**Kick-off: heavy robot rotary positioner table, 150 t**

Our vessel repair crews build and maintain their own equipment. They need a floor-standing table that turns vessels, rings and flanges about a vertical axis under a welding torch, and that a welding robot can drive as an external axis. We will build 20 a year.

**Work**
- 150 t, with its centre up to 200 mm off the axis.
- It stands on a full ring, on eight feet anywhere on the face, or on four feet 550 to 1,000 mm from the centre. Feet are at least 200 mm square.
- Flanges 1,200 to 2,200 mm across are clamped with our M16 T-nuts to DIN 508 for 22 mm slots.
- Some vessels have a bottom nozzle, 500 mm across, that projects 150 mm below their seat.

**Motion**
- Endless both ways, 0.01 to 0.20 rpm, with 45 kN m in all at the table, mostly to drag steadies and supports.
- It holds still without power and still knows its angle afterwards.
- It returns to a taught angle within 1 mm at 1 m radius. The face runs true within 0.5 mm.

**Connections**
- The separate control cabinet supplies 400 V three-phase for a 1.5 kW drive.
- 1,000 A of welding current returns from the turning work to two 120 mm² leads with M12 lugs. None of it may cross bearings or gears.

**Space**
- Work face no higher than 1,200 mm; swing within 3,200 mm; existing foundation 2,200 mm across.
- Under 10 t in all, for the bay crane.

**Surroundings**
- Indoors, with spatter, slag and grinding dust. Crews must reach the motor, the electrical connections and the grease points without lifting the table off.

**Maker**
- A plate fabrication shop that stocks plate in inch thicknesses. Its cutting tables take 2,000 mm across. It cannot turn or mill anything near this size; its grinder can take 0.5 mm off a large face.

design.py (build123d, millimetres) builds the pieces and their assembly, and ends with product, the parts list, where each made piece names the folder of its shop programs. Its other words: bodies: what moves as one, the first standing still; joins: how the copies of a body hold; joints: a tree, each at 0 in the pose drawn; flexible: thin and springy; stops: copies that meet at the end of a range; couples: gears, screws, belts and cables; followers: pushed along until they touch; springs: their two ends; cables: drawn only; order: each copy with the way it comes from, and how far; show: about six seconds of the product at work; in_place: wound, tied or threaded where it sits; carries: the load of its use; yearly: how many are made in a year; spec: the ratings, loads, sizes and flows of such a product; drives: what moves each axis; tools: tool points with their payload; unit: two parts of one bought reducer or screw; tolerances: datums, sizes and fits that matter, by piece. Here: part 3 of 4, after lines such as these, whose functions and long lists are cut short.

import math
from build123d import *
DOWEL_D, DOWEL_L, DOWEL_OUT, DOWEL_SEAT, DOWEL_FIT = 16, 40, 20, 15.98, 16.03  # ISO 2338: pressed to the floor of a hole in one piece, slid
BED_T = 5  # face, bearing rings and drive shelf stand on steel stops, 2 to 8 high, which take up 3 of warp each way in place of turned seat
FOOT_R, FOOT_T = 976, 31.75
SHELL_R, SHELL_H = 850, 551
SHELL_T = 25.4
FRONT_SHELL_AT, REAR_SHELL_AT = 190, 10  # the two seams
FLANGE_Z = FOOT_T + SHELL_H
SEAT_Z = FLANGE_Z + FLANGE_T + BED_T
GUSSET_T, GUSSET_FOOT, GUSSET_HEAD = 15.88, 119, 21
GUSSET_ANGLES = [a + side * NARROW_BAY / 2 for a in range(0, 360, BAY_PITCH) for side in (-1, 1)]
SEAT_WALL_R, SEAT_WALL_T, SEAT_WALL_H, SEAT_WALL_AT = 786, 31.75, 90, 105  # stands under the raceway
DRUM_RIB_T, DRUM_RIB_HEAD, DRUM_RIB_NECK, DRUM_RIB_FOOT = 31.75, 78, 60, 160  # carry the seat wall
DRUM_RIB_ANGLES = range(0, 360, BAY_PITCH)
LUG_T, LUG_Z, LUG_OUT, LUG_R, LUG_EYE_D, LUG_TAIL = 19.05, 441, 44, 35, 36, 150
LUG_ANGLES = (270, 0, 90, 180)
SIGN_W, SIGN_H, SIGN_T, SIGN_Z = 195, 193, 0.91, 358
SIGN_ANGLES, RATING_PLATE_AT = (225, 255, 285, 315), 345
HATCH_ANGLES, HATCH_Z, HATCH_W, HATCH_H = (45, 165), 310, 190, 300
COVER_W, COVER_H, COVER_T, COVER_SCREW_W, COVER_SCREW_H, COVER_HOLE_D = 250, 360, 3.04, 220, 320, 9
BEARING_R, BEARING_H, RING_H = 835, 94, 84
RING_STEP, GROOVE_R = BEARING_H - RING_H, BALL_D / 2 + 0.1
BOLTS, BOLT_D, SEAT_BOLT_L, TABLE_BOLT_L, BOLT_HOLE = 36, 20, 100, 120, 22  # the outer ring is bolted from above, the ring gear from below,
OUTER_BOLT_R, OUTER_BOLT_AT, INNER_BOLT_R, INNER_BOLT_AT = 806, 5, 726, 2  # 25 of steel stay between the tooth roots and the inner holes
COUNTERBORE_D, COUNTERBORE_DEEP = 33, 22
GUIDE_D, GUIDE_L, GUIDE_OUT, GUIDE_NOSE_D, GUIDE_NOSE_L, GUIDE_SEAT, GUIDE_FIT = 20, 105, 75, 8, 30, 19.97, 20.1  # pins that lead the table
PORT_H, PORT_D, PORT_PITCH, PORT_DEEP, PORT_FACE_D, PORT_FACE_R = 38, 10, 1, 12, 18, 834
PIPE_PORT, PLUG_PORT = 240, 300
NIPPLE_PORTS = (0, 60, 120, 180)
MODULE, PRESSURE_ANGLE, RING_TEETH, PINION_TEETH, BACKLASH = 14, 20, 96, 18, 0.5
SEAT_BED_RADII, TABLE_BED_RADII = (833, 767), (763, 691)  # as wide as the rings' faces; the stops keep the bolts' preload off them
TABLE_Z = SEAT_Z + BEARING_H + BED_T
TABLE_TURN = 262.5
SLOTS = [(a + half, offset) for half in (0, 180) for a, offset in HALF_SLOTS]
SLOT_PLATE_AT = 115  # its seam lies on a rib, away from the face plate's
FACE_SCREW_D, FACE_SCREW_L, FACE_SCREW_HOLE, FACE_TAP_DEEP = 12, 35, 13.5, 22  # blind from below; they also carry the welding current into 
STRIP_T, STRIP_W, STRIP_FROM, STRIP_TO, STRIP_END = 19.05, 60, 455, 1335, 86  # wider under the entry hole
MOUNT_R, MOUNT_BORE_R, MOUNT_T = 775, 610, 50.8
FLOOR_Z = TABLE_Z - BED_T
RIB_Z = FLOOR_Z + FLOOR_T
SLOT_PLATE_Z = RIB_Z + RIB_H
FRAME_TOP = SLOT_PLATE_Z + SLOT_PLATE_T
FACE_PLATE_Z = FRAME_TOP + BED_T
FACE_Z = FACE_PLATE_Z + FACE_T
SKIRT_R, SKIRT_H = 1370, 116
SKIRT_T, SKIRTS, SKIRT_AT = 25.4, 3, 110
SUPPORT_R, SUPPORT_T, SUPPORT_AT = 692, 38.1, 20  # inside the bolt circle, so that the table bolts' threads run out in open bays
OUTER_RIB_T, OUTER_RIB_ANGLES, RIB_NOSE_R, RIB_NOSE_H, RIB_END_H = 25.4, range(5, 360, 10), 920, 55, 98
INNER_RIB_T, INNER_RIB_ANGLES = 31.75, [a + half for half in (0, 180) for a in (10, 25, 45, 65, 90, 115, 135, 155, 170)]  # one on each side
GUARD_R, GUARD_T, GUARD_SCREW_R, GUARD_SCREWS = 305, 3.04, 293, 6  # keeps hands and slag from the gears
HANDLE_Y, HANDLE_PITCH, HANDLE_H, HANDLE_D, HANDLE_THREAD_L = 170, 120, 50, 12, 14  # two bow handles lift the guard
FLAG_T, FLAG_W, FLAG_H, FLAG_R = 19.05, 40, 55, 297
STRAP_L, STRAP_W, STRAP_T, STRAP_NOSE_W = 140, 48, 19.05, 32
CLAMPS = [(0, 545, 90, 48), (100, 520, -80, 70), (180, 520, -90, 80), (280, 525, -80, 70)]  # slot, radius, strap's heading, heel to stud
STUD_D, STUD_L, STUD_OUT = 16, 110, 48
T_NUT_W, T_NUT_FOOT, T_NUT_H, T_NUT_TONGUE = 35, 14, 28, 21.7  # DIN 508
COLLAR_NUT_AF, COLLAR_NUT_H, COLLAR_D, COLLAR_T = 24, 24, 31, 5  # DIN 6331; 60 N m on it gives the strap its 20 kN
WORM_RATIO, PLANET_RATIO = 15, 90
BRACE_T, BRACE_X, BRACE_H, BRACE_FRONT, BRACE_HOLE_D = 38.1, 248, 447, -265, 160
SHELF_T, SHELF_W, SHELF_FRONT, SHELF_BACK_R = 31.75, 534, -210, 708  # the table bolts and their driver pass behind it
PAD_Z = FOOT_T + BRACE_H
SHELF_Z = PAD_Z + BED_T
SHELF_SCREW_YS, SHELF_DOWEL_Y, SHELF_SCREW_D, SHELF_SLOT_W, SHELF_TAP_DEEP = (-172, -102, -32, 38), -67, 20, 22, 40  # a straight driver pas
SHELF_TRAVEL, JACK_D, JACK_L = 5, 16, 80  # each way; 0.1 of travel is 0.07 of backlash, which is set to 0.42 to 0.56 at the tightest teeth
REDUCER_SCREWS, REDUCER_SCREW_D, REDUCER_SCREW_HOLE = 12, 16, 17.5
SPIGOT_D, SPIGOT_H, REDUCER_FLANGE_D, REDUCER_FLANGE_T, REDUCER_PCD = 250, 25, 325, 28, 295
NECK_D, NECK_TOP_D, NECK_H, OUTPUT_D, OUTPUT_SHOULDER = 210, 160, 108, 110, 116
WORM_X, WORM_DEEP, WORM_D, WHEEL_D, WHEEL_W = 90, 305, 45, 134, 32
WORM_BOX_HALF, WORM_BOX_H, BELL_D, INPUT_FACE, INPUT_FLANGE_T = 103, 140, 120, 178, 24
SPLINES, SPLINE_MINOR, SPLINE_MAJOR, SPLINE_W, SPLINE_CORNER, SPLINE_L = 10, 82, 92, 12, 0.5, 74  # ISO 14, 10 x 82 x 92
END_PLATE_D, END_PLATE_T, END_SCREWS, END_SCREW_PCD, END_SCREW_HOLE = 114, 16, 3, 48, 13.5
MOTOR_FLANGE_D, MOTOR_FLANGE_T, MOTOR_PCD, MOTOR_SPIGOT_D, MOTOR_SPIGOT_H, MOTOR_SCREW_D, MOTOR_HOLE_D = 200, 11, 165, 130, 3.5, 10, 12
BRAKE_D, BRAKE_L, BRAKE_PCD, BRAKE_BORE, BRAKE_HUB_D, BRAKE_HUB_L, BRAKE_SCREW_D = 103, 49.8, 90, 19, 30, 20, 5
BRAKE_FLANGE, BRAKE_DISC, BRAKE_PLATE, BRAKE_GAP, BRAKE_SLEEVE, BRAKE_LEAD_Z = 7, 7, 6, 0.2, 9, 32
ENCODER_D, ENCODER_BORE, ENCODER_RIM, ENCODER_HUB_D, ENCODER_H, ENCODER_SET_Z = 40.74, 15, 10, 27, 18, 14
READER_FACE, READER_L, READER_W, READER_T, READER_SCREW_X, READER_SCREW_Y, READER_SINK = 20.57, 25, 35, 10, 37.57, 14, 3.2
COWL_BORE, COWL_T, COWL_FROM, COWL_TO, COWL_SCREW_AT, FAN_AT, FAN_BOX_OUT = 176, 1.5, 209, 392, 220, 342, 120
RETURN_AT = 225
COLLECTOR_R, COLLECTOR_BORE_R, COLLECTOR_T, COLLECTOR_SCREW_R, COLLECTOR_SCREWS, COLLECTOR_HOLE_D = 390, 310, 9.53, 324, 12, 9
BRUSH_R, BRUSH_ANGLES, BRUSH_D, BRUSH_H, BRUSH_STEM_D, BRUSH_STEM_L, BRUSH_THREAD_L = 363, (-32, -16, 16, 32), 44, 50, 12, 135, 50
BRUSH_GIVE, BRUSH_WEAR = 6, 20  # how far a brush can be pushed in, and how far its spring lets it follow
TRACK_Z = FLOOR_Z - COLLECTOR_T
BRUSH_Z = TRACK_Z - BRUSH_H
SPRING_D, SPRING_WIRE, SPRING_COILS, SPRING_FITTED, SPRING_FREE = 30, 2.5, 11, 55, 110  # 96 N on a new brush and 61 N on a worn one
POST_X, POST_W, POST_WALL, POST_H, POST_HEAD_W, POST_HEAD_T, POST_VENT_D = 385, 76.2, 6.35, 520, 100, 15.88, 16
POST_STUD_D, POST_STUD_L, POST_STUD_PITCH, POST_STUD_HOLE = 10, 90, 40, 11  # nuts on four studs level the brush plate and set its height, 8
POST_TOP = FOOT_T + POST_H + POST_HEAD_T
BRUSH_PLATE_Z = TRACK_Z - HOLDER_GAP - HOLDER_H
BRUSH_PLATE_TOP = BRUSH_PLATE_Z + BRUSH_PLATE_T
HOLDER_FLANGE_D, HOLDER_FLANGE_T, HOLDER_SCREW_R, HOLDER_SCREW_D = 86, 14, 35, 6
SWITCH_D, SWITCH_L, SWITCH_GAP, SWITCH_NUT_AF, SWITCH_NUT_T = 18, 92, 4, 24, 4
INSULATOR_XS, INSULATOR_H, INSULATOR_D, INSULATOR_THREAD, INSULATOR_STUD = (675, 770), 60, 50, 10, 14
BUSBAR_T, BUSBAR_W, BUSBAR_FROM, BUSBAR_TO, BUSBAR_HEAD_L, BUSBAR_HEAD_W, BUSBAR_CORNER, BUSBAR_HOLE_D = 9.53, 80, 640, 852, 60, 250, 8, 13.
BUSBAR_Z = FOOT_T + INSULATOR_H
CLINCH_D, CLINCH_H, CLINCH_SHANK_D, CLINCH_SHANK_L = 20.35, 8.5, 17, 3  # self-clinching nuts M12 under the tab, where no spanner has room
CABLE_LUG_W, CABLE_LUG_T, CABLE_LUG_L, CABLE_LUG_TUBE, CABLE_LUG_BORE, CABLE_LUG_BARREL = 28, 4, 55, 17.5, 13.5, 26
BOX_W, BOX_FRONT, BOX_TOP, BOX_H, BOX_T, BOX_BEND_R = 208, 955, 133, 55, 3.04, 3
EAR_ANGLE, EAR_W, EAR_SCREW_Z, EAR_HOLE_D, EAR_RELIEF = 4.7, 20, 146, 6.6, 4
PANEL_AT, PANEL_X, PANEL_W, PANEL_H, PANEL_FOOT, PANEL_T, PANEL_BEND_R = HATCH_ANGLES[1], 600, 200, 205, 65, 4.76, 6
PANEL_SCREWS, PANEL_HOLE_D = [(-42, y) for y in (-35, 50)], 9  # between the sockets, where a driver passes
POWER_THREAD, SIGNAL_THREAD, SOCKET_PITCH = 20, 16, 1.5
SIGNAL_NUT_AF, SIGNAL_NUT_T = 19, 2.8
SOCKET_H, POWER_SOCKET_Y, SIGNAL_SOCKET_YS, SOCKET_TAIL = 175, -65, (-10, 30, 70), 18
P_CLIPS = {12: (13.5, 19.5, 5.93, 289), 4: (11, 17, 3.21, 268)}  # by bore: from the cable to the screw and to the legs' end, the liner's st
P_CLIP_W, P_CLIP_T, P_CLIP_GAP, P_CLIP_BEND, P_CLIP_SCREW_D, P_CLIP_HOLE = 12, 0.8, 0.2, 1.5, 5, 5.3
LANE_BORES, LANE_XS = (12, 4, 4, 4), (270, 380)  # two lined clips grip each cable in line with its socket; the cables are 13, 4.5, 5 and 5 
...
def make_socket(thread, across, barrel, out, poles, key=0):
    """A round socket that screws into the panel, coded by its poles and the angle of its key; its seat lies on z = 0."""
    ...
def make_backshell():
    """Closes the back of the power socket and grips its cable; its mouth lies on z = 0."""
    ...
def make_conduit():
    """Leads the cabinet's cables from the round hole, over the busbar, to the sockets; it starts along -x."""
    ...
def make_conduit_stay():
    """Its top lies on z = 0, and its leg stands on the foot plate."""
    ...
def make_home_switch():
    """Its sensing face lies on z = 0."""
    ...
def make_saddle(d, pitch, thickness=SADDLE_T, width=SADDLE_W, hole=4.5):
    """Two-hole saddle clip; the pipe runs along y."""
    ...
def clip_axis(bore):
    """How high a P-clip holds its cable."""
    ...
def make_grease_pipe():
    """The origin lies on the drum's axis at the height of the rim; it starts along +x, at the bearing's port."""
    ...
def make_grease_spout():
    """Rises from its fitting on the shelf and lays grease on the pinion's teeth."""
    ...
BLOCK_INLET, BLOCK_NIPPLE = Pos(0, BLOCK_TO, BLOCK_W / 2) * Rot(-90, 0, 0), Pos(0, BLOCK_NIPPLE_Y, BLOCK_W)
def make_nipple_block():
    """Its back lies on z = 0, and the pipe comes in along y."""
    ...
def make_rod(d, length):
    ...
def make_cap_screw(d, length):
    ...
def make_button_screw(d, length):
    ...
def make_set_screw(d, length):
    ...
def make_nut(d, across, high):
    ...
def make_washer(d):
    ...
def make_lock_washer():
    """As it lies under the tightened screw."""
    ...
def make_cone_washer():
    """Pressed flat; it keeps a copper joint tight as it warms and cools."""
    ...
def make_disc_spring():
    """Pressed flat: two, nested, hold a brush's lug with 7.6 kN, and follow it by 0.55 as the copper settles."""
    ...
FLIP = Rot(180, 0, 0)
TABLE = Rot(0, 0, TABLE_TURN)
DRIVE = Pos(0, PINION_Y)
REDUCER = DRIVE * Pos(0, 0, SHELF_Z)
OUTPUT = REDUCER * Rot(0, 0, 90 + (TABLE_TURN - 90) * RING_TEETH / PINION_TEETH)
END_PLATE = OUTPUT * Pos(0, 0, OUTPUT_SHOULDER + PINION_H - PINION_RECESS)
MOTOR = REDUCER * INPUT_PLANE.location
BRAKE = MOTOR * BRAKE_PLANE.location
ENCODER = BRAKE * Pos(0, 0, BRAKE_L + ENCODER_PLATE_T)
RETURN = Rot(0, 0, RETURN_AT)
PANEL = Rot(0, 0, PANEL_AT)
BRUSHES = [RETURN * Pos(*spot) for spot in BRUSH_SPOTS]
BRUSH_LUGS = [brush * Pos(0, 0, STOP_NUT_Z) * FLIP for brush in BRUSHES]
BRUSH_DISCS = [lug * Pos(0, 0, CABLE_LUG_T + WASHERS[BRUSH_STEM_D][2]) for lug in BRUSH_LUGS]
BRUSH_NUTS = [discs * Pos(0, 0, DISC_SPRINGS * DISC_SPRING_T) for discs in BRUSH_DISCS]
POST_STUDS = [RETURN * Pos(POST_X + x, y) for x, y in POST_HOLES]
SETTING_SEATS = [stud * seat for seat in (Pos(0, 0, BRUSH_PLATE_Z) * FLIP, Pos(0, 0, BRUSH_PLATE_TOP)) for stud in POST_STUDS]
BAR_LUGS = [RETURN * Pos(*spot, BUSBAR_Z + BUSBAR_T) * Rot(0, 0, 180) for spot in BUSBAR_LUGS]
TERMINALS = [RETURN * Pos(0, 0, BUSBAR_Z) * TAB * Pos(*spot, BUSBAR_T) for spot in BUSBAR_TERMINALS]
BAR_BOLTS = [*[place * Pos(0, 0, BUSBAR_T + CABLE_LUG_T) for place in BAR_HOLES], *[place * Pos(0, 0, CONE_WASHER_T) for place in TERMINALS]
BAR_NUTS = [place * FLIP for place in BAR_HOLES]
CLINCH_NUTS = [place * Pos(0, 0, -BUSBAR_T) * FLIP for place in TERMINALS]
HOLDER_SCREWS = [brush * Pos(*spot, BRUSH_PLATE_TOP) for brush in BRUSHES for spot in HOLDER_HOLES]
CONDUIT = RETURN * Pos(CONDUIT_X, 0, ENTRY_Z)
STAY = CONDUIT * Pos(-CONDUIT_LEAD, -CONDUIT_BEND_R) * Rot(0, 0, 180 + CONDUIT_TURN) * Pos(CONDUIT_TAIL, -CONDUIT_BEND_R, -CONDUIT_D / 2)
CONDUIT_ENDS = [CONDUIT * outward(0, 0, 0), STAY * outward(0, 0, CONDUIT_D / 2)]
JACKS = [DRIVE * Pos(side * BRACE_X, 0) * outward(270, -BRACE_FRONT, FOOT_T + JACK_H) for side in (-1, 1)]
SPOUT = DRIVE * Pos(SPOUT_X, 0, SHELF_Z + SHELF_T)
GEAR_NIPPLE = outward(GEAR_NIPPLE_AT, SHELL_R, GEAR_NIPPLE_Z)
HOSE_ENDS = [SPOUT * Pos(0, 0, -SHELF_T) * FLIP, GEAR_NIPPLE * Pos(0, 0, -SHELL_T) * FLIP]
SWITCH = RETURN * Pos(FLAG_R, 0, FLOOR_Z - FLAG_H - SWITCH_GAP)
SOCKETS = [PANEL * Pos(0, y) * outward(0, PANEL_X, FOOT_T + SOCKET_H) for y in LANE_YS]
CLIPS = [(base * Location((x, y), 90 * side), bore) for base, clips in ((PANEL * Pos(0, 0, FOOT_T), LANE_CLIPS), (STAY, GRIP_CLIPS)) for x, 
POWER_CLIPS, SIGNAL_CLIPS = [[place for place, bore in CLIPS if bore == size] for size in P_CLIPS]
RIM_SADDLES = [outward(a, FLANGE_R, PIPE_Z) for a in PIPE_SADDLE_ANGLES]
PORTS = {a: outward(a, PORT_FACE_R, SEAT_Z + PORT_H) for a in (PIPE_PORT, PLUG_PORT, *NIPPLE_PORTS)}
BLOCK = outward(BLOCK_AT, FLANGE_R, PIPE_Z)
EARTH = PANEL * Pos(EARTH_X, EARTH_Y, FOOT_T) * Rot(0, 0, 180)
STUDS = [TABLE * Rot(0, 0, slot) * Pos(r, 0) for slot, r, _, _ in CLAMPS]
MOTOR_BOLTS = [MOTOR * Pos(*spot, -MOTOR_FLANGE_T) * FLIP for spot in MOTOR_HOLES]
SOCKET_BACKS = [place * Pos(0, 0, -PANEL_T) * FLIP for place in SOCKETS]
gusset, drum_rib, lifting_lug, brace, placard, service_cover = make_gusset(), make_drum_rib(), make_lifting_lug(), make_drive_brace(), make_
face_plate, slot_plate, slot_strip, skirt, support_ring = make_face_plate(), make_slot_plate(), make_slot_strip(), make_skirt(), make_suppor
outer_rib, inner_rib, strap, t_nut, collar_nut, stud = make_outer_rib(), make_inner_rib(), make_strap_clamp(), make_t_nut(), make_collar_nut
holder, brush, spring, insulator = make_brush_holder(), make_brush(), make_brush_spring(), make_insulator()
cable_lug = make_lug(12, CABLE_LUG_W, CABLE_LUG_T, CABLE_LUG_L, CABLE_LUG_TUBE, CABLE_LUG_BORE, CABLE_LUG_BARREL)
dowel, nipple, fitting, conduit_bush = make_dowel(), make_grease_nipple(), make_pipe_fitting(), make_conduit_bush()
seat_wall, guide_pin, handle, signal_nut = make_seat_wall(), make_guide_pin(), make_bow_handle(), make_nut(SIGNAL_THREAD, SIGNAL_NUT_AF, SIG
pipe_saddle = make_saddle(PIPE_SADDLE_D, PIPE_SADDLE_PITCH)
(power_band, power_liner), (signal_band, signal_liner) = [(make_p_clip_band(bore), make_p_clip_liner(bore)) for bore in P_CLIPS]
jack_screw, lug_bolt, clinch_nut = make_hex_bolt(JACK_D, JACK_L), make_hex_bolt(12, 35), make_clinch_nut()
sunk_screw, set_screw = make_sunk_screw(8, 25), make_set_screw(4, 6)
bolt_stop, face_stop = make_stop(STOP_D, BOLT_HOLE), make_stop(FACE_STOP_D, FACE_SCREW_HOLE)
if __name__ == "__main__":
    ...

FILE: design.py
    cap = {size: make_cap_screw(*size) for size in ((3, 10), (5, 65), (6, 12), (6, 30), (6, 40), (8, 20), (10, 25), (10, 30), (12, 35), (16, 55), (20, 70), (BOLT_D, SEAT_BOLT_L), (BOLT_D, TABLE_BOLT_L))}
    button = {size: make_button_screw(*size) for size in ((4, 10), (5, 10), (6, 12), (8, 16))}
    washer, cone_washer, disc_spring = {d: make_washer(d) for d in WASHERS}, make_cone_washer(), make_disc_spring()
    nut, thin_nut = [{d: make_nut(d, sizes[0], sizes[kind]) for d, sizes in HEXAGONS.items()} for kind in (2, 3)]
    switch_nut, post_stud = make_nut(SWITCH_D, SWITCH_NUT_AF, SWITCH_NUT_T), make_rod(POST_STUD_D, POST_STUD_L)
    sign_span, cover_span = arc_angle(SIGN_W, SHELL_R), arc_angle(COVER_W, SHELL_R)

    assembly = Compound(children=[
        Location() * make_foot_plate(),  # Foot plate-1
        Location((0, 0, FOOT_T), FRONT_SHELL_AT) * make_front_shell(),  # Front shell-1
        Location((0, 0, FOOT_T), REAR_SHELL_AT) * make_rear_shell(),  # Rear shell-1
        Pos(0, 0, FLANGE_Z) * make_top_flange(),  # Top flange-1
        *[Location((0, 0, FLANGE_Z - SEAT_WALL_H), SEAT_WALL_AT + a) * seat_wall for a in (0, 180)],  # Seat wall
        *[upright(a, SHELL_R, FOOT_T, GUSSET_T) * gusset for a in GUSSET_ANGLES],  # Gusset
        *[upright(a, reach(SHELL_R - SHELL_T, DRUM_RIB_T / 2), FOOT_T, DRUM_RIB_T) * drum_rib for a in DRUM_RIB_ANGLES],  # Drum rib
        *[upright(a, SHELL_R, LUG_Z, LUG_T) * lifting_lug for a in LUG_ANGLES],  # Lifting lug
        *[DRIVE * Pos(side * BRACE_X, 0) * upright(90, BRACE_FRONT, FOOT_T, BRACE_T) * brace for side in (-1, 1)],  # Drive brace
        RETURN * Pos(POST_X, 0, FOOT_T) * make_brush_post(),  # Brush post-1
        RETURN * Pos(POST_X, 0, FOOT_T + POST_H) * make_post_head(),  # Post head-1
        *[Location((0, 0, SIGN_Z), a - sign_span / 2) * placard for a in SIGN_ANGLES],  # Placard
        Location((0, 0, SIGN_Z), RATING_PLATE_AT - sign_span / 2) * placard,  # Rating plate-1
        *[Location((0, 0, HATCH_Z - COVER_H / 2), a - cover_span / 2) * service_cover for a in HATCH_ANGLES],  # Service cover
        *[outward(hatch + a, SHELL_R + COVER_T, HATCH_Z + z) * button[8, 16] for hatch in HATCH_ANGLES for a, z in COVER_HOLES],  # Cover screw

        *[TABLE * Location((0, 0, FACE_PLATE_Z), a) * face_plate for a in (0, 180)],  # Face plate
        TABLE * Pos(0, 0, FRAME_TOP) * make_face_bed(),  # Face bed-1
        *[TABLE * Pos(*spot, FRAME_TOP) * face_stop for spot in FACE_SCREWS],  # Face stop
        *[TABLE * Pos(*spot, SLOT_PLATE_Z) * FLIP * cap[FACE_SCREW_D, FACE_SCREW_L] for spot in FACE_SCREWS],  # Face screw
        *[TABLE * Location((0, 0, SLOT_PLATE_Z), SLOT_PLATE_AT + a) * slot_plate for a in (0, 180)],  # Slot plate
        *[TABLE * Rot(0, 0, a) * Pos(STRIP_FROM, offset, SLOT_PLATE_Z - STRIP_T) * slot_strip for a, offset in SLOTS],  # Slot strip
        *[TABLE * Location((0, 0, FRAME_TOP - SKIRT_H), SKIRT_AT + k * 360 / SKIRTS) * skirt for k in range(SKIRTS)],  # Skirt
        *[TABLE * Location((0, 0, TABLE_Z + MOUNT_T), SUPPORT_AT + a) * support_ring for a in (0, 180)],  # Support ring
        TABLE * Pos(0, 0, RIB_Z) * make_centre_sleeve(),  # Centre sleeve-1
        *[TABLE * upright(a, 0, RIB_Z, OUTER_RIB_T) * outer_rib for a in OUTER_RIB_ANGLES],  # Outer rib
        *[TABLE * upright(a, 0, RIB_Z, INNER_RIB_T) * inner_rib for a in INNER_RIB_ANGLES],  # Inner rib
        TABLE * Pos(0, 0, TABLE_Z) * make_mounting_ring(),  # Mounting ring-1
        TABLE * Pos(0, 0, FLOOR_Z) * make_outer_floor(),  # Outer floor-1
        TABLE * Pos(0, 0, FLOOR_Z) * make_inner_floor(),  # Inner floor-1
        TABLE * Pos(0, 0, RIB_Z) * make_centre_guard(),  # Centre guard-1
        *[TABLE * Pos(*spot, RIB_Z + GUARD_T) * button[8, 16] for spot in GUARD_HOLES],  # Guard screw
        *[TABLE * Pos(0, side * HANDLE_Y, RIB_Z + GUARD_T) * handle for side in (-1, 1)],  # Guard handle
        *[TABLE * Pos(*spot, RIB_Z) * FLIP * button[6, 12] for spot in HANDLE_HOLES],  # Handle screw
        RETURN * Pos(FLAG_R, 0) * upright(90, 0, FLOOR_Z - FLAG_H, FLAG_T) * make_home_flag(),  # Home flag-1
        *[place * Location((0, 0, FACE_Z), heading) * Pos(-heel, 0) * strap for place, (_, _, heading, heel) in zip(STUDS, CLAMPS)],  # Strap clamp
        *[place * Pos(0, 0, FACE_PLATE_Z) * t_nut for place in STUDS],  # T-nut
        *[place * Pos(0, 0, FACE_Z + STUD_OUT) * stud for place in STUDS],  # Clamp stud
        *[place * Pos(0, 0, FACE_Z + STRAP_T) * collar_nut for place in STUDS],  # Collar nut

        Pos(0, 0, SEAT_Z - BED_T) * make_bed(SEAT_BED_RADII, OUTER_BOLTS, OUTER_DOWELS, DOWEL_D),  # Seat bed-1
        TABLE * Pos(0, 0, TABLE_Z - BED_T) * make_bed(TABLE_BED_RADII, INNER_BOLTS, GUIDES, GUIDE_D),  # Table bed-1
        *[Pos(*spot, SEAT_Z - BED_T) * bolt_stop for spot in OUTER_BOLTS],  # Seat stop
        *[TABLE * Pos(*spot, TABLE_Z - BED_T) * bolt_stop for spot in INNER_BOLTS],  # Table stop

        Pos(0, 0, SEAT_Z) * make_bearing_outer_ring(),  # Slewing bearing outer ring-1
        TABLE * Pos(0, 0, SEAT_Z + RING_STEP) * make_bearing_inner_ring(),  # Slewing bearing ring gear-1
        Pos(0, 0, SEAT_Z + BEARING_H / 2) * make_bearing_balls(),  # Slewing bearing balls-1
        Pos(0, 0, SEAT_Z + RING_H) * make_seal(1),  # Upper seal-1
        Pos(0, 0, SEAT_Z + RING_STEP) * make_seal(-1),  # Lower seal-1
        *[Pos(*spot, SEAT_Z + RING_H - COUNTERBORE_DEEP) * cap[BOLT_D, SEAT_BOLT_L] for spot in OUTER_BOLTS],  # Seat bolt
        *[TABLE * Pos(*spot, SEAT_Z + RING_STEP) * FLIP * cap[BOLT_D, TABLE_BOLT_L] for spot in INNER_BOLTS],  # Table bolt
        *[Pos(*spot, SEAT_Z - BED_T + DOWEL_OUT - DOWEL_L) * dowel for spot in OUTER_DOWELS],  # Seat dowel
        *[TABLE * Pos(*spot, TABLE_Z - GUIDE_OUT) * guide_pin for spot in GUIDES],  # Guide pin
        Location((0, 0, PIPE_Z), PIPE_PORT) * make_grease_pipe(),  # Grease pipe-1
        *[place * fitting for place in (PORTS[PIPE_PORT], BLOCK * BLOCK_INLET, SPOUT, *HOSE_ENDS)],  # Pipe fitting
        SPOUT * Pos(0, 0, FITTING_L - PIPE_SOCKET) * make_grease_spout(),  # Grease spout-1
        BLOCK * make_nipple_block(),  # Nipple block-1
        *[BLOCK * Pos(0, y, BLOCK_W) * cap[6, 30] for y in BLOCK_SCREW_YS],  # Block screw
        *[place * nipple for place in (*[PORTS[a] for a in NIPPLE_PORTS], BLOCK * BLOCK_NIPPLE, GEAR_NIPPLE)],  # Grease nipple
        PORTS[PLUG_PORT] * make_set_screw(PORT_D, 8),  # Port plug-1
        *[place * pipe_saddle for place in RIM_SADDLES],  # Pipe saddle
        *[place * Pos(side * PIPE_SADDLE_PITCH / 2, 0, SADDLE_T) * button[4, 10] for place in RIM_SADDLES for side in (-1, 1)],  # Pipe saddle screw

        DRIVE * Pos(0, 0, SHELF_Z) * make_drive_shelf(),  # Drive shelf-1
        *[DRIVE * Pos(*spot, PAD_Z) * bolt_stop for spot in SHELF_SCREWS],  # Shelf stop
        *[DRIVE * Pos(*spot, PAD_Z + DOWEL_OUT - DOWEL_L) * dowel for spot in SHELF_DOWELS],  # Shelf dowel
        *[DRIVE * Pos(*spot, SHELF_Z + SHELF_T) * washer[SHELF_SCREW_D] for spot in SHELF_SCREWS],  # Shelf washer
        *[DRIVE * Pos(*spot, SHELF_Z + SHELF_T + WASHERS[SHELF_SCREW_D][2]) * cap[20, 70] for spot in SHELF_SCREWS],  # Shelf screw
        *[place * Pos(0, 0, JACK_L + BRACE_FRONT - SHELF_FRONT) * jack_screw for place in JACKS],  # Jack screw
        *[place * nut[JACK_D] for place in JACKS],  # Jack nut
        REDUCER * make_reducer_housing(),  # Reducer housing-1
        OUTPUT * make_reducer_output(),  # Reducer output-1
        REDUCER * make_reducer_wheel(),  # Reducer wheel-1
        MOTOR * make_reducer_worm(),  # Reducer worm-1
        *[REDUCER * Pos(*spot, SHELF_T) * cap[16, 55] for spot in REDUCER_HOLES],  # Reducer screw
        OUTPUT * Pos(0, 0, OUTPUT_SHOULDER) * make_pinion(),  # Pinion-1
        END_PLATE * make_end_plate(),  # End plate-1
        *[END_PLATE * Pos(*spot, END_PLATE_T) * cap[12, 35] for spot in END_HOLES],  # End plate screw
        MOTOR * make_motor_stator(),  # Motor stator-1
        MOTOR * make_motor_rotor(),  # Motor rotor-1
        *[place * washer[MOTOR_SCREW_D] for place in MOTOR_BOLTS],  # Motor washer
        *[place * Pos(0, 0, WASHERS[MOTOR_SCREW_D][2]) * cap[10, 30] for place in MOTOR_BOLTS],  # Motor screw
        BRAKE * make_brake_body(),  # Brake body-1
        BRAKE * Pos(0, 0, BRAKE_FLANGE + BRAKE_DISC + BRAKE_GAP) * make_brake_armature(),  # Brake armature-1
        BRAKE * Pos(0, 0, BRAKE_FLANGE + BRAKE_GAP / 2) * make_brake_disc(),  # Brake disc-1
        BRAKE * Pos(0, 0, BRAKE_L) * make_encoder_plate(),  # Encoder plate-1
        *[ENCODER * Pos(*spot) * cap[5, 65] for spot in BRAKE_HOLES],  # Brake screw
        ENCODER * make_encoder_ring(),  # Encoder ring-1
        ENCODER * make_encoder_reader(),  # Encoder reader-1
        *[ENCODER * outward(a, ENCODER_HUB_D / 2, ENCODER_SET_Z) * set_screw for a in (90, 180)],  # Encoder set screw
        *[ENCODER * Pos(*spot, READER_T - READER_SINK) * cap[3, 10] for spot in READER_HOLES],  # Reader screw
        MOTOR * make_fan_cowl(),  # Fan cowl-1
        MOTOR * Pos(0, 0, -FAN_AT) * make_fan_impeller(),  # Fan impeller-1
        *[MOTOR * place * button[6, 12] for place in COWL_SCREWS],  # Cowl screw, thread lock

        TABLE * Pos(0, 0, FLOOR_Z) * FLIP * make_collector_ring(),  # Collector ring-1
        *[TABLE * Pos(*spot, TRACK_Z) * FLIP * sunk_screw for spot in COLLECTOR_HOLES],  # Collector screw
        RETURN * Pos(0, 0, BRUSH_PLATE_Z) * make_brush_plate(),  # Brush plate-1
        *[place * Pos(0, 0, POST_TOP - POST_HEAD_T + POST_STUD_L) * post_stud for place in POST_STUDS],  # Post stud
        *[place * Pos(0, 0, POST_TOP) * thin_nut[POST_STUD_D] for place in POST_STUDS],  # Stud lock nut
        *[place * washer[POST_STUD_D] for place in SETTING_SEATS],  # Setting washer
        *[place * Pos(0, 0, WASHERS[POST_STUD_D][2]) * nut[POST_STUD_D] for place in SETTING_SEATS],  # Setting nut
        *[place * Pos(0, 0, BRUSH_PLATE_Z) * holder for place in BRUSHES],  # Brush holder
        *[place * washer[HOLDER_SCREW_D] for place in HOLDER_SCREWS],  # Holder washer
        *[place * Pos(0, 0, WASHERS[HOLDER_SCREW_D][2]) * cap[6, 40] for place in HOLDER_SCREWS],  # Holder screw
        *[place * Pos(0, 0, BRUSH_Z - SPRING_FITTED) * spring for place in BRUSHES],  # Brush spring
        *[place * Pos(0, 0, BRUSH_Z) * brush for place in BRUSHES],  # Earthing brush
        *[place * Pos(0, 0, STOP_NUT_Z) * nut[BRUSH_STEM_D] for place in BRUSHES],  # Stop nut
        *[place * cable_lug for place in BRUSH_LUGS + BAR_LUGS],  # Cable lug
        *[place * Pos(0, 0, CABLE_LUG_T) * washer[BRUSH_STEM_D] for place in BRUSH_LUGS],  # Brush washer
        *[place * Pos(0, 0, k * DISC_SPRING_T) * disc_spring for place in BRUSH_DISCS for k in range(DISC_SPRINGS)],  # Brush disc spring
        *[place * nut[BRUSH_STEM_D] for place in BRUSH_NUTS],  # Brush nut
        *[place * Pos(0, 0, HEXAGONS[BRUSH_STEM_D][2]) * thin_nut[BRUSH_STEM_D] for place in BRUSH_NUTS],  # Brush lock nut
        *[RETURN * Pos(x, 0, FOOT_T) * insulator for x in INSULATOR_XS],  # Insulator
        RETURN * Pos(0, 0, BUSBAR_Z) * make_busbar(),  # Busbar-1
        *[RETURN * Pos(x, 0, BUSBAR_Z + BUSBAR_T) * cap[10, 25] for x in INSULATOR_XS],  # Busbar screw
        *[place * lug_bolt for place in BAR_BOLTS],  # Terminal bolt
        *[place * cone_washer for place in BAR_NUTS + TERMINALS],  # Terminal spring washer
        *[place * Pos(0, 0, CONE_WASHER_T) * nut[12] for place in BAR_NUTS],  # Terminal nut
        *[place * clinch_nut for place in CLINCH_NUTS],  # Clinch nut
        RETURN * Pos(0, 0, BOX_TOP) * make_terminal_cover(),  # Terminal cover-1
        *[outward(RETURN_AT + side * EAR_ANGLE, SHELL_R + BOX_T, EAR_SCREW_Z) * button[6, 12] for side in (-1, 1)],  # Ear screw

        SWITCH * make_home_switch(),  # Home switch-1
        *[RETURN * Pos(FLAG_R, 0, z) * switch_nut for z in (BRUSH_PLATE_TOP, BRUSH_PLATE_Z - SWITCH_NUT_T)],  # Switch nut
        PANEL * Pos(PANEL_X, 0, FOOT_T) * make_socket_panel(),  # Socket panel-1
        *[PANEL * Pos(PANEL_X + x, y, FOOT_T + PANEL_T) * cap[8, 20] for x, y in PANEL_SCREWS],  # Panel screw
        SOCKETS[0] * make_socket(POWER_THREAD, 27, 23, 24, 8),  # Power socket-1
        SOCKETS[1] * make_socket(SIGNAL_THREAD, 18, 16, 12, 8),  # Encoder socket-1
        SOCKETS[2] * make_socket(SIGNAL_THREAD, 18, 16, 12, 5, 180),  # Fan socket-1
        SOCKETS[3] * make_socket(SIGNAL_THREAD, 18, 16, 12, 4),  # Signal socket-1
        SOCKET_BACKS[0] * make_backshell(),  # Power socket backshell-1
        *[place * signal_nut for place in SOCKET_BACKS[1:]],  # Signal socket nut
        CONDUIT * make_conduit(),  # Conduit-1
        *[place * conduit_bush for place in CONDUIT_ENDS],  # Conduit bush
        STAY * make_conduit_stay(),  # Conduit stay-1
        STAY * Location((CLIP_X, 0), 90) * make_saddle(CONDUIT_D, CLIP_PITCH, CLIP_T, CLIP_W, 6.6),  # Conduit clip-1
        *[STAY * Pos(*spot, CLIP_T) * button[6, 12] for spot in CLIP_HOLES],  # Clip screw
        EARTH * make_lug(6, EARTH_LUG_W, EARTH_LUG_T, EARTH_LUG_L, EARTH_LUG_TUBE, EARTH_LUG_BORE, EARTH_LUG_BARREL),  # Earth lug-1
        EARTH * Pos(0, 0, EARTH_LUG_T) * washer[6],  # Earth washer-1
        EARTH * Pos(0, 0, EARTH_LUG_T + WASHERS[6][2]) * make_lock_washer(),  # Earth lock washer-1
        EARTH * Pos(0, 0, EARTH_LUG_T + WASHERS[6][2] + LOCK_WASHER_T) * cap[6, 12],  # Earth screw-1
        *[place * power_band for place in POWER_CLIPS],  # Power clip
        *[place * power_liner for place in POWER_CLIPS],  # Power clip liner
        *[place * signal_band for place in SIGNAL_CLIPS],  # Signal clip
        *[place * signal_liner for place in SIGNAL_CLIPS],  # Signal clip liner
        *[place * Pos(P_CLIPS[bore][0], 0, 2 * P_CLIP_T + P_CLIP_GAP) * button[P_CLIP_SCREW_D, 10] for place, bore in CLIPS],  # Cable clip screw
    ])


# ---------------------------------------------------------------- Product

DRUM_PAINT, TABLE_PAINT, PRIMER = "#b4ae9c paint", "#8b897f paint", "#55281c paint"
PLATE = "structural steel S355"
SLEWING_BEARING = "slewing bearing, four-point ball, raceway 1530, internal gear module 14 x 96 teeth, static 5500 kN"
GEAR_UNIT = "worm and planetary reducer, 1350 to 1, 10 kN m rated, 15 kN m peak, input IEC 90 B5"
INDUCTION_MOTOR = "IEC induction motor 90L B5 with rear shaft and thermistor, 1.5 kW, 1420 rpm, 10.09 N m, 400 V, 3.5 A"
SPRING_BRAKE = "spring-applied motor brake with friction flange, size 08, 8 N m, 24 V 25 W"
MAGNETIC_ENCODER = "magnetic encoder ring and reader 41, bore 15, absolute 18 bit, multi-turn 16 bit"
CHOCKING = "pourable epoxy chocking resin, 160 MPa, for use to 120 C"
FORCED_FAN = "forced cooling fan with cowl for frame 90, 24 V 20 W"
POWER_CLIP, SIGNAL_CLIP = [f"P-clip {bore} mm, band 12 wide, rubber-lined steel, M5" for bore in P_CLIPS]
ABOVE, BELOW = [0, 0, 1], [0, 0, -1]


def made(name, material, finish):
    return {name: {"folder": name.lower().replace(" ", "_"), "material": material, "finish": finish}}


def bought(name, material, finish, grams, threads=()):
    return {"bought": name, "material": material, "finish": finish, "grams": grams, "threads": list(threads)}


def point(place, x=0, y=0, z=0):
    return [round(v, 3) for v in (place * Pos(x, y, z)).position]


def way(place, x=0, y=0, z=0):
    return [round(v, 5) for v in (place * Pos(x, y, z)).position - place.position]


def thread(d, place, start, end, pitch=None, male=False):
    return {"male": male, "d": d, "pitch": pitch or PITCH[d], "from": point(place, z=start), "to": point(place, z=end)}


def copies(name, count, first=1):
    return [f"{name}-{k}" for k in range(first, first + count)]


def put(names, side=ABOVE, travel=150):
    return {"put": [names] if isinstance(names, str) else names, "from": side, "travel": travel}


def put_each(name, places, travel=60, first=1):
    """Copies that come each along its own z."""
    return [put(copy, way(place, z=1), travel) for copy, place in zip(copies(name, len(places), first), places)]


def to_hatch(angle):
    """How far round the drum the nearer hatch lies."""
    return min([(hatch - angle + 180) % 360 - 180 for hatch in HATCH_ANGLES], key=abs)


def by_hatch(start, legs=6):
    """The way of a table bolt, from its place: down out of the ring gear, round to the nearer hatch, and out."""
    turn = to_hatch(start)
    corners = [polar(INNER_BOLT_R, start + turn * k / legs) for k in range(legs + 1)]
    round_drum = [[x - last_x, y - last_y, 0] for (last_x, last_y), (x, y) in zip(corners, corners[1:])]
    return [[0, 0, -TABLE_BOLT_L - 5], *round_drum, [0, 0, -230], [*polar(400, start + turn), 0]]


def shell_at(angle):
    return "Front shell-1" if (angle - FRONT_SHELL_AT) % 360 < 180 else "Rear shell-1"


def part_at(name, angle, start, count=2):
    """The segment of a ring that lies at this angle."""
    return f"{name}-{int((angle - start) % 360 // (360 / count)) + 1}"


def welds(piece, *others):
    return [[piece, other, "weld"] for other in others]


def stop(place, at, direction, body="base"):
    return [body, point(place, *at), way(place, *direction)]


def to_socket(lane, tail=SOCKET_TAIL):
    """A cable's way through its two clips on the foot plate and up to its socket."""
    level = (LANE_YS[lane], FOOT_T + clip_axis(LANE_BORES[lane]))
    return [stop(PANEL, (LANE_XS[0] - 20, *level), (1, 0, 0)), stop(PANEL, (LANE_XS[1] + 20, *level), (1, 0, 0)), stop(SOCKETS[lane], (0, 0, -tail), (0, 0, 1))]


def on_stem(k):
    """What goes onto a brush's stem, in that order."""
    return [f"Stop nut-{k}", f"Cable lug-{k}", f"Brush washer-{k}", *copies("Brush disc spring", DISC_SPRINGS, DISC_SPRINGS * (k - 1) + 1), f"Brush nut-{k}", f"Brush lock nut-{k}"]


def return_cable(k):
    """Fine-stranded welding cable, whose bends give as the brush wears."""
    mouth, sweep_r = (CABLE_LUG_L, 0, CABLE_LUG_TUBE / 2 + 0.5), 85
    turn, low_run = (mouth[0] + sweep_r, 0, mouth[2] + sweep_r), BAR_LUGS[k] * Pos(65, 0)  # it stays low until it has passed under the conduit
    return [stop(BRUSH_LUGS[k], mouth, (1, 0, 0), f"brush {k + 1}"), stop(BRUSH_LUGS[k], turn, (0, 0, 1)), stop(low_run, turn, (0, 0, -1)), stop(low_run, mouth, (-1, 0, 0)), stop(BAR_LUGS[k], mouth, (-1, 0, 0))]


GUSSETS, DRUM_RIBS, LUGS = copies("Gusset", len(GUSSET_ANGLES)), copies("Drum rib", len(DRUM_RIB_ANGLES)), copies("Lifting lug", len(LUG_ANGLES))
OUTER_RIBS, INNER_RIBS, STRIPS = copies("Outer rib", len(OUTER_RIB_ANGLES)), copies("Inner rib", len(INNER_RIB_ANGLES)), copies("Slot strip", len(SLOTS))
TABLE_BOLTS = [(f"Table bolt-{k + 1}", TABLE_TURN + INNER_BOLT_AT + 360 * k / BOLTS) for k in range(BOLTS)]
BRUSH_NUMBERS = range(1, len(BRUSH_ANGLES) + 1)
BEARING = ["Slewing bearing outer ring-1", "Slewing bearing ring gear-1", "Slewing bearing balls-1", "Upper seal-1", "Lower seal-1"]
SIGNS = [*copies("Placard", len(SIGN_ANGLES)), "Rating plate-1"]
MOTOR_REAR = way(BRAKE, z=1)

product = {
    "name": "Heavy welding turntable, 150 t robot rotary positioner",
    "yearly": 20,
    "pieces": {
        **{name: entry for piece in ("Foot plate", "Front shell", "Rear shell", "Top flange", "Seat wall", "Gusset", "Drum rib", "Lifting lug", "Drive brace", "Post head", "Drive shelf") for name, entry in made(piece, PLATE, DRUM_PAINT).items()},
        **{name: entry for piece in ("Slot plate", "Skirt", "Outer rib", "Outer floor", "Inner floor", "Home flag") for name, entry in made(piece, PLATE, TABLE_PAINT).items()},
        **{name: entry for piece in ("Slot strip", "Support ring", "Centre sleeve", "Inner rib", "Mounting ring") for name, entry in made(piece, PLATE, PRIMER).items()},
        "Face plate": {"folder": "face_plate", "material": PLATE, "finish": "#cbb88c oiled steel", "inside": "#5d5a52 paint"},  # only the face is oiled; rim, opening and underside are painted with the table
        **made("Brush post", "mild steel S235", DRUM_PAINT),
        **made("Conduit stay", "mild steel S235", DRUM_PAINT),
        **made("Conduit", "mild steel S235", "zinc steel"),
        **made("Service cover", "mild steel S235", DRUM_PAINT),
        **made("Centre guard", "mild steel S235", TABLE_PAINT),
        **made("Placard", "aluminium 5052-H32", "#3f1a86 paint"),
        "Rating plate": {"folder": "placard", "material": "aluminium 5052-H32", "finish": "#d6cfc8 paint"},
        **made("Strap clamp", "steel C45", "#3463b4 paint"),
        **made("Grease pipe", "copper", "copper"),
        **made("Grease spout", "copper", "copper"),
        **made("Nipple block", "free-cutting steel 11SMnPb30", "zinc steel"),
        **{name: {"folder": "bolt_stop", "material": "steel C45", "finish": "steel"} for name in ("Seat stop", "Table stop", "Shelf stop")},
        **made("Face stop", "steel C45", "steel"),
        **made("Guide pin", "alloy steel 42CrMo4", "blackened steel"),
        **made("Pinion", "alloy steel 42CrMo4", "steel"),
        **made("End plate", "steel C45", "blackened steel"),
        **made("Encoder plate", "mild steel S235", "zinc steel"),
        **made("Collector ring", "copper", "copper"),
        **made("Brush plate", "phenolic laminate", "#7a4a22 plastic"),
        **made("Brush holder", "brass C360", "brass"),
        **made("Brush spring", "spring steel", "blackened steel"),
        **made("Busbar", "copper", "copper"),
        **made("Terminal cover", "mild steel S235", "#3c1810 paint"),
        **made("Socket panel", "mild steel S235", "zinc steel"),
        "Slewing bearing outer ring": bought(SLEWING_BEARING, "alloy steel 42CrMo4", "#a98c48 oiled steel", 193000, [thread(PORT_D, outward(a, PORT_FACE_R, PORT_H), 0, -PORT_DEEP, PORT_PITCH) for a in PORTS]),
        "Slewing bearing ring gear": bought(SLEWING_BEARING, "alloy steel 42CrMo4", "steel", 227400),
        "Slewing bearing balls": bought(SLEWING_BEARING, "bearing steel 100Cr6", "steel", 27000),
        "Upper seal": bought(SLEWING_BEARING, "rubber NBR", "black rubber", 240),
        "Lower seal": bought(SLEWING_BEARING, "rubber NBR", "black rubber", 240),
        "Seat bed": bought(CHOCKING, "epoxy resin", "#8a7a48 plastic", 2270),
        "Table bed": bought(CHOCKING, "epoxy resin", "#8a7a48 plastic", 2240),
        "Face bed": bought(CHOCKING, "epoxy resin", TABLE_PAINT, 41700),
        "Reducer housing": bought(GEAR_UNIT, "ductile iron", "#2f5d8a paint", 150000, [
            *[thread(REDUCER_SCREW_D, Pos(*spot), 0, -REDUCER_FLANGE_T) for spot in REDUCER_HOLES],
            *[thread(MOTOR_SCREW_D, INPUT_PLANE.location * Pos(*spot), 0, INPUT_FLANGE_T) for spot in MOTOR_HOLES]]),
        "Reducer output": bought(GEAR_UNIT, "alloy steel 42CrMo4", "steel", 36000, [thread(12, Pos(*spot, OUTPUT_SHOULDER + SPLINE_L), 0, -26) for spot in END_HOLES]),
        "Reducer wheel": bought(GEAR_UNIT, "phosphor bronze", "bronze", 6500),
        "Reducer worm": bought(GEAR_UNIT, "case-hardening steel 16MnCr5", "steel", 2900),
        "Motor stator": bought(INDUCTION_MOTOR, "aluminium", "#2f5d8a paint", 9100, [
            *[thread(6, place, -COWL_T, -COWL_T - 14) for place in COWL_SCREWS],
            *[thread(BRAKE_SCREW_D, BRAKE_PLANE.location * Pos(*spot), 0, -15) for spot in BRAKE_HOLES]]),
        "Motor rotor": bought(INDUCTION_MOTOR, "steel C45", "steel", 5500),
        "Brake body": bought(SPRING_BRAKE, "mild steel S235", "zinc steel", 1439),
        "Brake armature": bought(SPRING_BRAKE, "mild steel S235", "nitrided grey steel", 348),
        "Brake disc": bought(SPRING_BRAKE, "steel hub, aluminium disc with linings", "black linings", 144),
        "Encoder ring": bought(MAGNETIC_ENCODER, "mild steel S235", "black magnetic rim on steel", 112, [thread(4, outward(a, 0, ENCODER_SET_Z), ENCODER_HUB_D / 2, ENCODER_BORE / 2) for a in (90, 180)]),
        "Encoder reader": bought(MAGNETIC_ENCODER, "zinc die casting", "zinc", 32),
        "Fan cowl": bought(FORCED_FAN, "mild steel", "#2f5d8a paint", 1800),
        "Fan impeller": bought(FORCED_FAN, "PA6-GF30", "black plastic", 120),
        "Earthing brush": bought("copper-graphite earthing brush 44 x 50 with hard copper M12 stem, 300 A", "copper graphite", "#6b4434 plastic", 550, [thread(BRUSH_STEM_D, Pos(), -BRUSH_STEM_L, BRUSH_THREAD_L - BRUSH_STEM_L, male=True)]),
        "Cable lug": bought("bare ring terminal 95 mm2, M12, 300 A", "copper, tinned", "tin", 52),
        "Insulator": bought("standoff insulator 60 high, M10 stud and insert, 1000 V", "polyester", "#a3281e plastic", 210, [
            thread(INSULATOR_THREAD, Pos(), 0, -INSULATOR_STUD, male=True), thread(INSULATOR_THREAD, Pos(), INSULATOR_H, INSULATOR_H - 20)]),
        "Home switch": bought("inductive proximity sensor M18, 8 mm, PNP, 24 V", "brass, nickel plated", "nickel", 95, [thread(SWITCH_D, Pos(), 0, -SWITCH_L, 1, True)]),
        "Switch nut": bought("sensor nut M18 x 1", "brass, nickel plated", "nickel", 8, [thread(SWITCH_D, Pos(), 0, SWITCH_NUT_T, 1)]),
        "Power socket": bought("circular connector M23, 8 pins, panel socket, 630 V, 28 A", "zinc, nickel plated", "nickel", 70, [thread(POWER_THREAD, Pos(), 0, -SOCKET_TAIL, SOCKET_PITCH, True)]),
        "Encoder socket": bought("circular connector M12 A, 8 pins, panel socket, 30 V, 2 A", "brass, nickel plated", "nickel", 24, [thread(SIGNAL_THREAD, Pos(), 0, -SOCKET_TAIL, SOCKET_PITCH, True)]),
        "Fan socket": bought("circular connector M12 B, 5 pins, panel socket, 60 V, 4 A", "brass, nickel plated", "nickel", 24, [thread(SIGNAL_THREAD, Pos(), 0, -SOCKET_TAIL, SOCKET_PITCH, True)]),
        "Signal socket": bought("circular connector M12 A, 4 pins, panel socket, 250 V, 4 A", "brass, nickel plated", "nickel", 24, [thread(SIGNAL_THREAD, Pos(), 0, -SOCKET_TAIL, SOCKET_PITCH, True)]),
        "Power socket backshell": bought("connector backshell M20 x 1.5 with cable gland and earth terminal", "zinc, nickel plated", "nickel", 90, [thread(POWER_THREAD, Pos(), 0, SOCKET_TAIL, SOCKET_PITCH)]),
        "Signal socket nut": bought("connector lock nut M16 x 1.5", "brass, nickel plated", "nickel", 3, [thread(SIGNAL_THREAD, Pos(), 0, SIGNAL_NUT_T, SOCKET_PITCH)]),
        "Earth lug": bought("bare ring terminal 6 mm2, M6, 40 A", "copper, tinned", "tin", 2),
        "Earth lock washer": bought("spring lock washer M6, DIN 127 B, 6.1 x 11.8 x 1.6", "zinc steel", "zinc steel", 0.9),

        "Terminal spring washer": bought("conical spring washer M12, DIN 6796, 13 x 29 x 3", "spring steel", "zinc steel", 12),
        "Clinch nut": bought("self-clinching nut M12, knurled, for a hole of 17 in plate from 3.2", "hardened steel, zinc plated", "zinc steel", 17, [thread(12, Pos(), -CLINCH_SHANK_L, CLINCH_H)]),
        "Brush disc spring": bought("disc spring DIN 2093 A 25, for M12, pressed flat", "spring steel 51CrV4", "blackened steel", 4.4),
        "Power clip": bought(POWER_CLIP, "zinc steel", "zinc steel", 5.9),
        "Power clip liner": {**bought(POWER_CLIP, "rubber", "black rubber", 1.3), "flexible": True},
        "Signal clip": bought(SIGNAL_CLIP, "zinc steel", "zinc steel", 3.9),
        "Signal clip liner": {**bought(SIGNAL_CLIP, "rubber", "black rubber", 0.5), "flexible": True},
        "Conduit clip": bought("two-hole saddle clip 63.5 mm", "zinc steel", "zinc steel", 65),
        "Conduit bush": bought("push-in end bush for conduit 63.5 x 3", "PA6", "black plastic", 10),
        "Guard handle": bought("bow handle 120 x 50, tapped M6", "mild steel", "zinc steel", 160, [thread(6, Pos(side * HANDLE_PITCH / 2, 0), 0, HANDLE_THREAD_L) for side in (-1, 1)]),
        "Pipe saddle": bought("two-hole saddle clip 7 mm", "mild steel", "blackened steel", 3),
        "Pipe fitting": bought("cutting-ring tube fitting M10 x 1 to 1/4 inch", "brass", "brass", 18, [thread(PORT_D, Pos(), 0, -8, PORT_PITCH, True)]),
        "Grease nipple": bought("grease nipple M10x1, DIN 71412 A, straight", "zinc steel", "zinc steel", 6, [thread(PORT_D, Pos(), -5.5, 0, PORT_PITCH, True)]),
        "Port plug": bought("screw plug M10 x 1, DIN 906", "mild steel", "blackened steel", 4, [thread(PORT_D, Pos(), 0, -8, PORT_PITCH, True)]),  # its thread tapers 1 in 16
        "T-nut": bought("T-slot nut DIN 508 M16 x 22", "steel C45", "blackened steel", 175, [thread(STUD_D, Pos(), T_NUT_H - T_NUT_FOOT, -T_NUT_FOOT)]),
        "Collar nut": bought("collar nut DIN 6331 M16, class 10", "steel C45", "blackened steel", 66, [thread(STUD_D, Pos(), 0, COLLAR_NUT_H)]),
        "Clamp stud": {"bought": f"ROD M{STUD_D}x{STUD_L}", "finish": "blackened steel"},
        # The screws of bearing, shelf and reducer are class 10.9, and their washers 300 HV; M20 is tightened to 550 N m.
        "Seat bolt": {"bought": f"ISO4762 M{BOLT_D}x{SEAT_BOLT_L}"},
        "Table bolt": {"bought": f"ISO4762 M{BOLT_D}x{TABLE_BOLT_L}"},
        **{name: {"bought": f"ISO2338 {DOWEL_D}x{DOWEL_L}"} for name in ("Seat dowel", "Shelf dowel")},
        "Shelf screw": {"bought": "ISO4762 M20x70"},
        "Shelf washer": {"bought": "ISO7089 M20"},
        "Jack screw": {"bought": f"ISO4017 M{JACK_D}x{JACK_L}"},
        "Jack nut": {"bought": f"ISO4032 M{JACK_D}"},
        "Reducer screw": {"bought": "ISO4762 M16x55"},
        "Motor screw": {"bought": "ISO4762 M10x30"},
        "Motor washer": {"bought": "ISO7089 M10"},
        "Busbar screw": {"bought": "ISO4762 M10x25"},
        "Post stud": {"bought": f"ROD M{POST_STUD_D}x{POST_STUD_L}"},
        "Stud lock nut": {"bought": f"ISO4035 M{POST_STUD_D}"},
        "Setting nut": {"bought": f"ISO4032 M{POST_STUD_D}"},
        "Setting washer": {"bought": f"ISO7089 M{POST_STUD_D}"},
        "Panel screw": {"bought": "ISO4762 M8x20"},
        "Block screw": {"bought": "ISO4762 M6x30"},
        "Earth screw": {"bought": "ISO4762 M6x12"},
        "Earth washer": {"bought": "ISO7089 M6"},
        # These seven turn or shake, and are set with medium thread lock.
        "Face screw": {"bought": f"ISO4762 M{FACE_SCREW_D}x{FACE_SCREW_L}"},
        "End plate screw": {"bought": "ISO4762 M12x35"},
        "Brake screw": {"bought": "ISO4762 M5x65"},
        "Reader screw": {"bought": "ISO4762 M3x10"},
        "Encoder set screw": {"bought": "ISO4026 M4x6"},
        "Collector screw": {"bought": "ISO10642 M8x25"},
        "Cowl screw, thread lock": {"bought": "ISO7380 M6x12"},

        **{name: {"bought": "ISO7380 M8x16"} for name in ("Cover screw", "Guard screw")},
        "Ear screw": {"bought": "ISO7380 M6x12", "finish": "blackened steel"},
        **{name: {"bought": "ISO7380 M6x12"} for name in ("Handle screw", "Clip screw")},
        "Pipe saddle screw": {"bought": "ISO7380 M4x10", "finish": "blackened steel"},
        "Cable clip screw": {"bought": f"ISO7380 M{P_CLIP_SCREW_D}x10"},
        "Terminal bolt": {"bought": "ISO4017 M12x35"},
        "Terminal nut": {"bought": "ISO4032 M12"},
        # A brush's current passes from its stem through the brass stop nut into the lug; the nut behind the disc springs is tightened to 20 N m and locked.
        **{name: {"bought": "ISO4032 M12", "material": "brass", "finish": "brass"} for name in ("Stop nut", "Brush nut")},
        "Brush lock nut": {"bought": "ISO4035 M12", "material": "brass", "finish": "brass"},
        "Brush washer": {"bought": "ISO7089 M12"},
        "Holder screw": {"bought": "ISO4762 M6x40"},
        "Holder washer": {"bought": "ISO7089 M6"},
    },
    "bodies": {
        "base": ["Foot plate-1"],
        "table": [
            *copies("Face plate", 2), *copies("Slot plate", 2), *STRIPS, *copies("Skirt", SKIRTS), *copies("Support ring", 2), "Centre sleeve-1", *OUTER_RIBS, *INNER_RIBS,
            "Face bed-1", *copies("Face stop", len(FACE_SCREWS)), *copies("Face screw", len(FACE_SCREWS)), *copies("Table stop", BOLTS),
            "Mounting ring-1", "Table bed-1", "Outer floor-1", "Inner floor-1", "Home flag-1", "Centre guard-1", *copies("Guard screw", GUARD_SCREWS), "Collector ring-1", *copies("Collector screw", COLLECTOR_SCREWS),
            "Slewing bearing ring gear-1", "Upper seal-1", *copies("Guide pin", 2), *copies("Table bolt", BOLTS), *copies("Guard handle", 2), *copies("Handle screw", len(HANDLE_HOLES)),
            *[copy for name in ("Strap clamp", "T-nut", "Clamp stud", "Collar nut") for copy in copies(name, len(CLAMPS))]],
        "pinion": ["Pinion-1", "Reducer output-1", "End plate-1", *copies("End plate screw", END_SCREWS)],
        "worm wheel": ["Reducer wheel-1"],
        "motor rotor": ["Motor rotor-1", "Reducer worm-1", "Brake disc-1", "Encoder ring-1", *copies("Encoder set screw", 2)],
        **{f"brush {k}": [f"Earthing brush-{k}", *on_stem(k)] for k in BRUSH_NUMBERS},
    },
    # All welds are MAG: full-penetration butts in the face, shell, skirt and support ring, fillets elsewhere.
    # The table's frame is welded upside down without its face, which spreads the load over the ribs and needs no bond to do so. Drum, frame and face are each stress relieved, and straightened to within 3 each way.
    "joins": [
        *welds("Front shell-1", "Foot plate-1", "Rear shell-1", "Top flange-1"),
        *welds("Rear shell-1", "Foot plate-1", "Top flange-1"),
        *welds("Seat wall-1", "Top flange-1", "Seat wall-2"),
        *welds("Seat wall-2", "Top flange-1"),
        *[join for copy, a in zip(GUSSETS, GUSSET_ANGLES) for join in welds(copy, "Foot plate-1", shell_at(a), "Top flange-1")],
        *[join for copy, a in zip(DRUM_RIBS, DRUM_RIB_ANGLES) for join in welds(copy, "Foot plate-1", shell_at(a), part_at("Seat wall", a, SEAT_WALL_AT))],
        *[join for copy, a in zip(LUGS, LUG_ANGLES) for join in welds(copy, shell_at(a))],
        *[join for copy in copies("Drive brace", 2) for join in welds(copy, "Foot plate-1", "Rear shell-1")],
        *welds("Brush post-1", "Foot plate-1", "Post head-1"),
        *welds("Conduit stay-1", "Foot plate-1"),
        *welds("Face plate-1", "Face plate-2"),
        *welds("Slot plate-1", "Slot plate-2"),
        *[join for copy, (a, _) in zip(STRIPS, SLOTS) for join in welds(copy, part_at("Slot plate", a, SLOT_PLATE_AT - 90))],
        *welds("Centre sleeve-1", "Slot plate-1", "Slot plate-2", "Inner floor-1"),
        *welds("Support ring-1", "Support ring-2", "Slot plate-1", "Mounting ring-1"),
        *welds("Support ring-2", "Slot plate-2", "Mounting ring-1"),
        *[join for k in range(SKIRTS) for join in welds(f"Skirt-{k + 1}", f"Skirt-{(k + 1) % SKIRTS + 1}", part_at("Slot plate", SKIRT_AT + (k + 0.5) * 360 / SKIRTS, SLOT_PLATE_AT - 90))],
        *[join for copy, a in zip(OUTER_RIBS, OUTER_RIB_ANGLES) for join in welds(copy, part_at("Slot plate", a, SLOT_PLATE_AT - 90), part_at("Support ring", a, SUPPORT_AT), part_at("Skirt", a, SKIRT_AT, SKIRTS), "Mounting ring-1", "Outer floor-1")],
        *[join for copy, a in zip(INNER_RIBS, INNER_RIB_ANGLES) for join in welds(copy, part_at("Slot plate", a, SLOT_PLATE_AT - 90), part_at("Support ring", a, SUPPORT_AT), "Centre sleeve-1", "Mounting ring-1", "Inner floor-1")],
        # The outer floor is also welded to the mounting ring, across its gap
        *welds("Home flag-1", "Inner floor-1"),
        *[["Face bed-1", copy, "glue"] for name in ("Face plate", "Slot plate") for copy in copies(name, 2)],
        ["Seat bed-1", "Top flange-1", "glue"],
        ["Table bed-1", "Mounting ring-1", "glue"],
        *[[copy, "Top flange-1", "press"] for copy in copies("Seat dowel", 2)],
        *[[copy, "Mounting ring-1", "press"] for copy in copies("Guide pin", 2)],
        *[[f"Shelf dowel-{k}", f"Drive brace-{k}", "press"] for k in (1, 2)],
        *[[copy, "Busbar-1", "press"] for copy in copies("Clinch nut", len(CLINCH_NUTS))],
        ["Brake disc-1", "Motor rotor-1", "press"],  # the hub is a tight fit on a key, and the disc floats on the hub's teeth
        *[["Grease pipe-1", copy, "crimp"] for copy in copies("Pipe fitting", 2)],  # a union nut draws a cutting ring into the tube
        ["Grease spout-1", "Pipe fitting-3", "crimp"],
        ["Conduit-1", "Conduit clip-1", "clamp"],
        *[[copy, "Conduit-1", "press"] for copy in copies("Conduit bush", len(CONDUIT_ENDS))],
        *[[copy, "Front shell-1", "glue"] for copy in SIGNS],
    ],
    "joints": [
        {"name": "table", "type": "hinge", "on": "base", "moves": "table", "at": [0, 0, SEAT_Z + BEARING_H / 2], "axis": ABOVE},
        {"name": "pinion", "type": "hinge", "on": "base", "moves": "pinion", "at": point(REDUCER), "axis": ABOVE},
        {"name": "worm wheel", "type": "hinge", "on": "base", "moves": "worm wheel", "at": point(REDUCER, z=-WORM_DEEP), "axis": ABOVE},
        {"name": "motor rotor", "type": "hinge", "on": "base", "moves": "motor rotor", "at": point(MOTOR), "axis": way(MOTOR, z=1)},
        *[{"name": f"brush {k}", "type": "slide", "on": "base", "moves": f"brush {k}", "at": point(BRUSHES[k - 1], z=BRUSH_Z), "axis": ABOVE, "range": [-BRUSH_GIVE, BRUSH_WEAR]} for k in BRUSH_NUMBERS],
    ],
    "stops": [{"joint": f"brush {k}", "at": at, "between": [f"{name}-{k}", f"Brush holder-{k}"]} for k in BRUSH_NUMBERS for at, name in ((BRUSH_WEAR, "Stop nut"), (-BRUSH_GIVE, "Earthing brush"))],
    "followers": [{"joint": f"brush {k}", "between": [f"Earthing brush-{k}", "Collector ring-1"], "toward": 1} for k in BRUSH_NUMBERS],
    "springs": [{"copy": f"Brush spring-{k}", "from": ["base", point(BRUSHES[k - 1], z=BRUSH_Z - SPRING_FITTED)], "to": [f"brush {k}", point(BRUSHES[k - 1], z=BRUSH_Z)]} for k in BRUSH_NUMBERS],
    "couples": [
        {"follows": "pinion", "drive": "table", "ratio": RING_TEETH / PINION_TEETH, "between": ["Pinion-1", "Slewing bearing ring gear-1"]},
        {"follows": "worm wheel", "drive": "pinion", "ratio": PLANET_RATIO, "between": ["Reducer wheel-1", "Reducer output-1"], "unit": True},
        {"follows": "motor rotor", "drive": "worm wheel", "ratio": WORM_RATIO, "between": ["Reducer worm-1", "Reducer wheel-1"], "unit": True},
    ],
    # 1,440 rpm (50.7 Hz) through 7,200 to 1 gives 0.2 rpm: 650 mm a minute at the clamps. The motor's 10.09 N m give 54 kN m at the table (efficiency: worm 0.82, planets 0.94, mesh 0.96).
    # Its inverter is limited to 1.4 times that, 14.7 kN m on the reducer, so a snagged workpiece stalls the motor and breaks nothing.
    # The encoder keeps its count of turns without power. Each station is approached from one side, where the bearing's 11 kN m of drag keeps the flanks in contact.
    "drives": [{"joint": "table", "by": ["Motor stator-1", "Motor rotor-1"], "rated": 45000, "peak": 67500, "speed": 1.2, "brake": True}],
    "tools": [{"on": "Face plate-1", "at": point(TABLE, 200, 0, FACE_Z), "payload_kg": 150000}],  # the work's centre, as far off the axis as it may lie
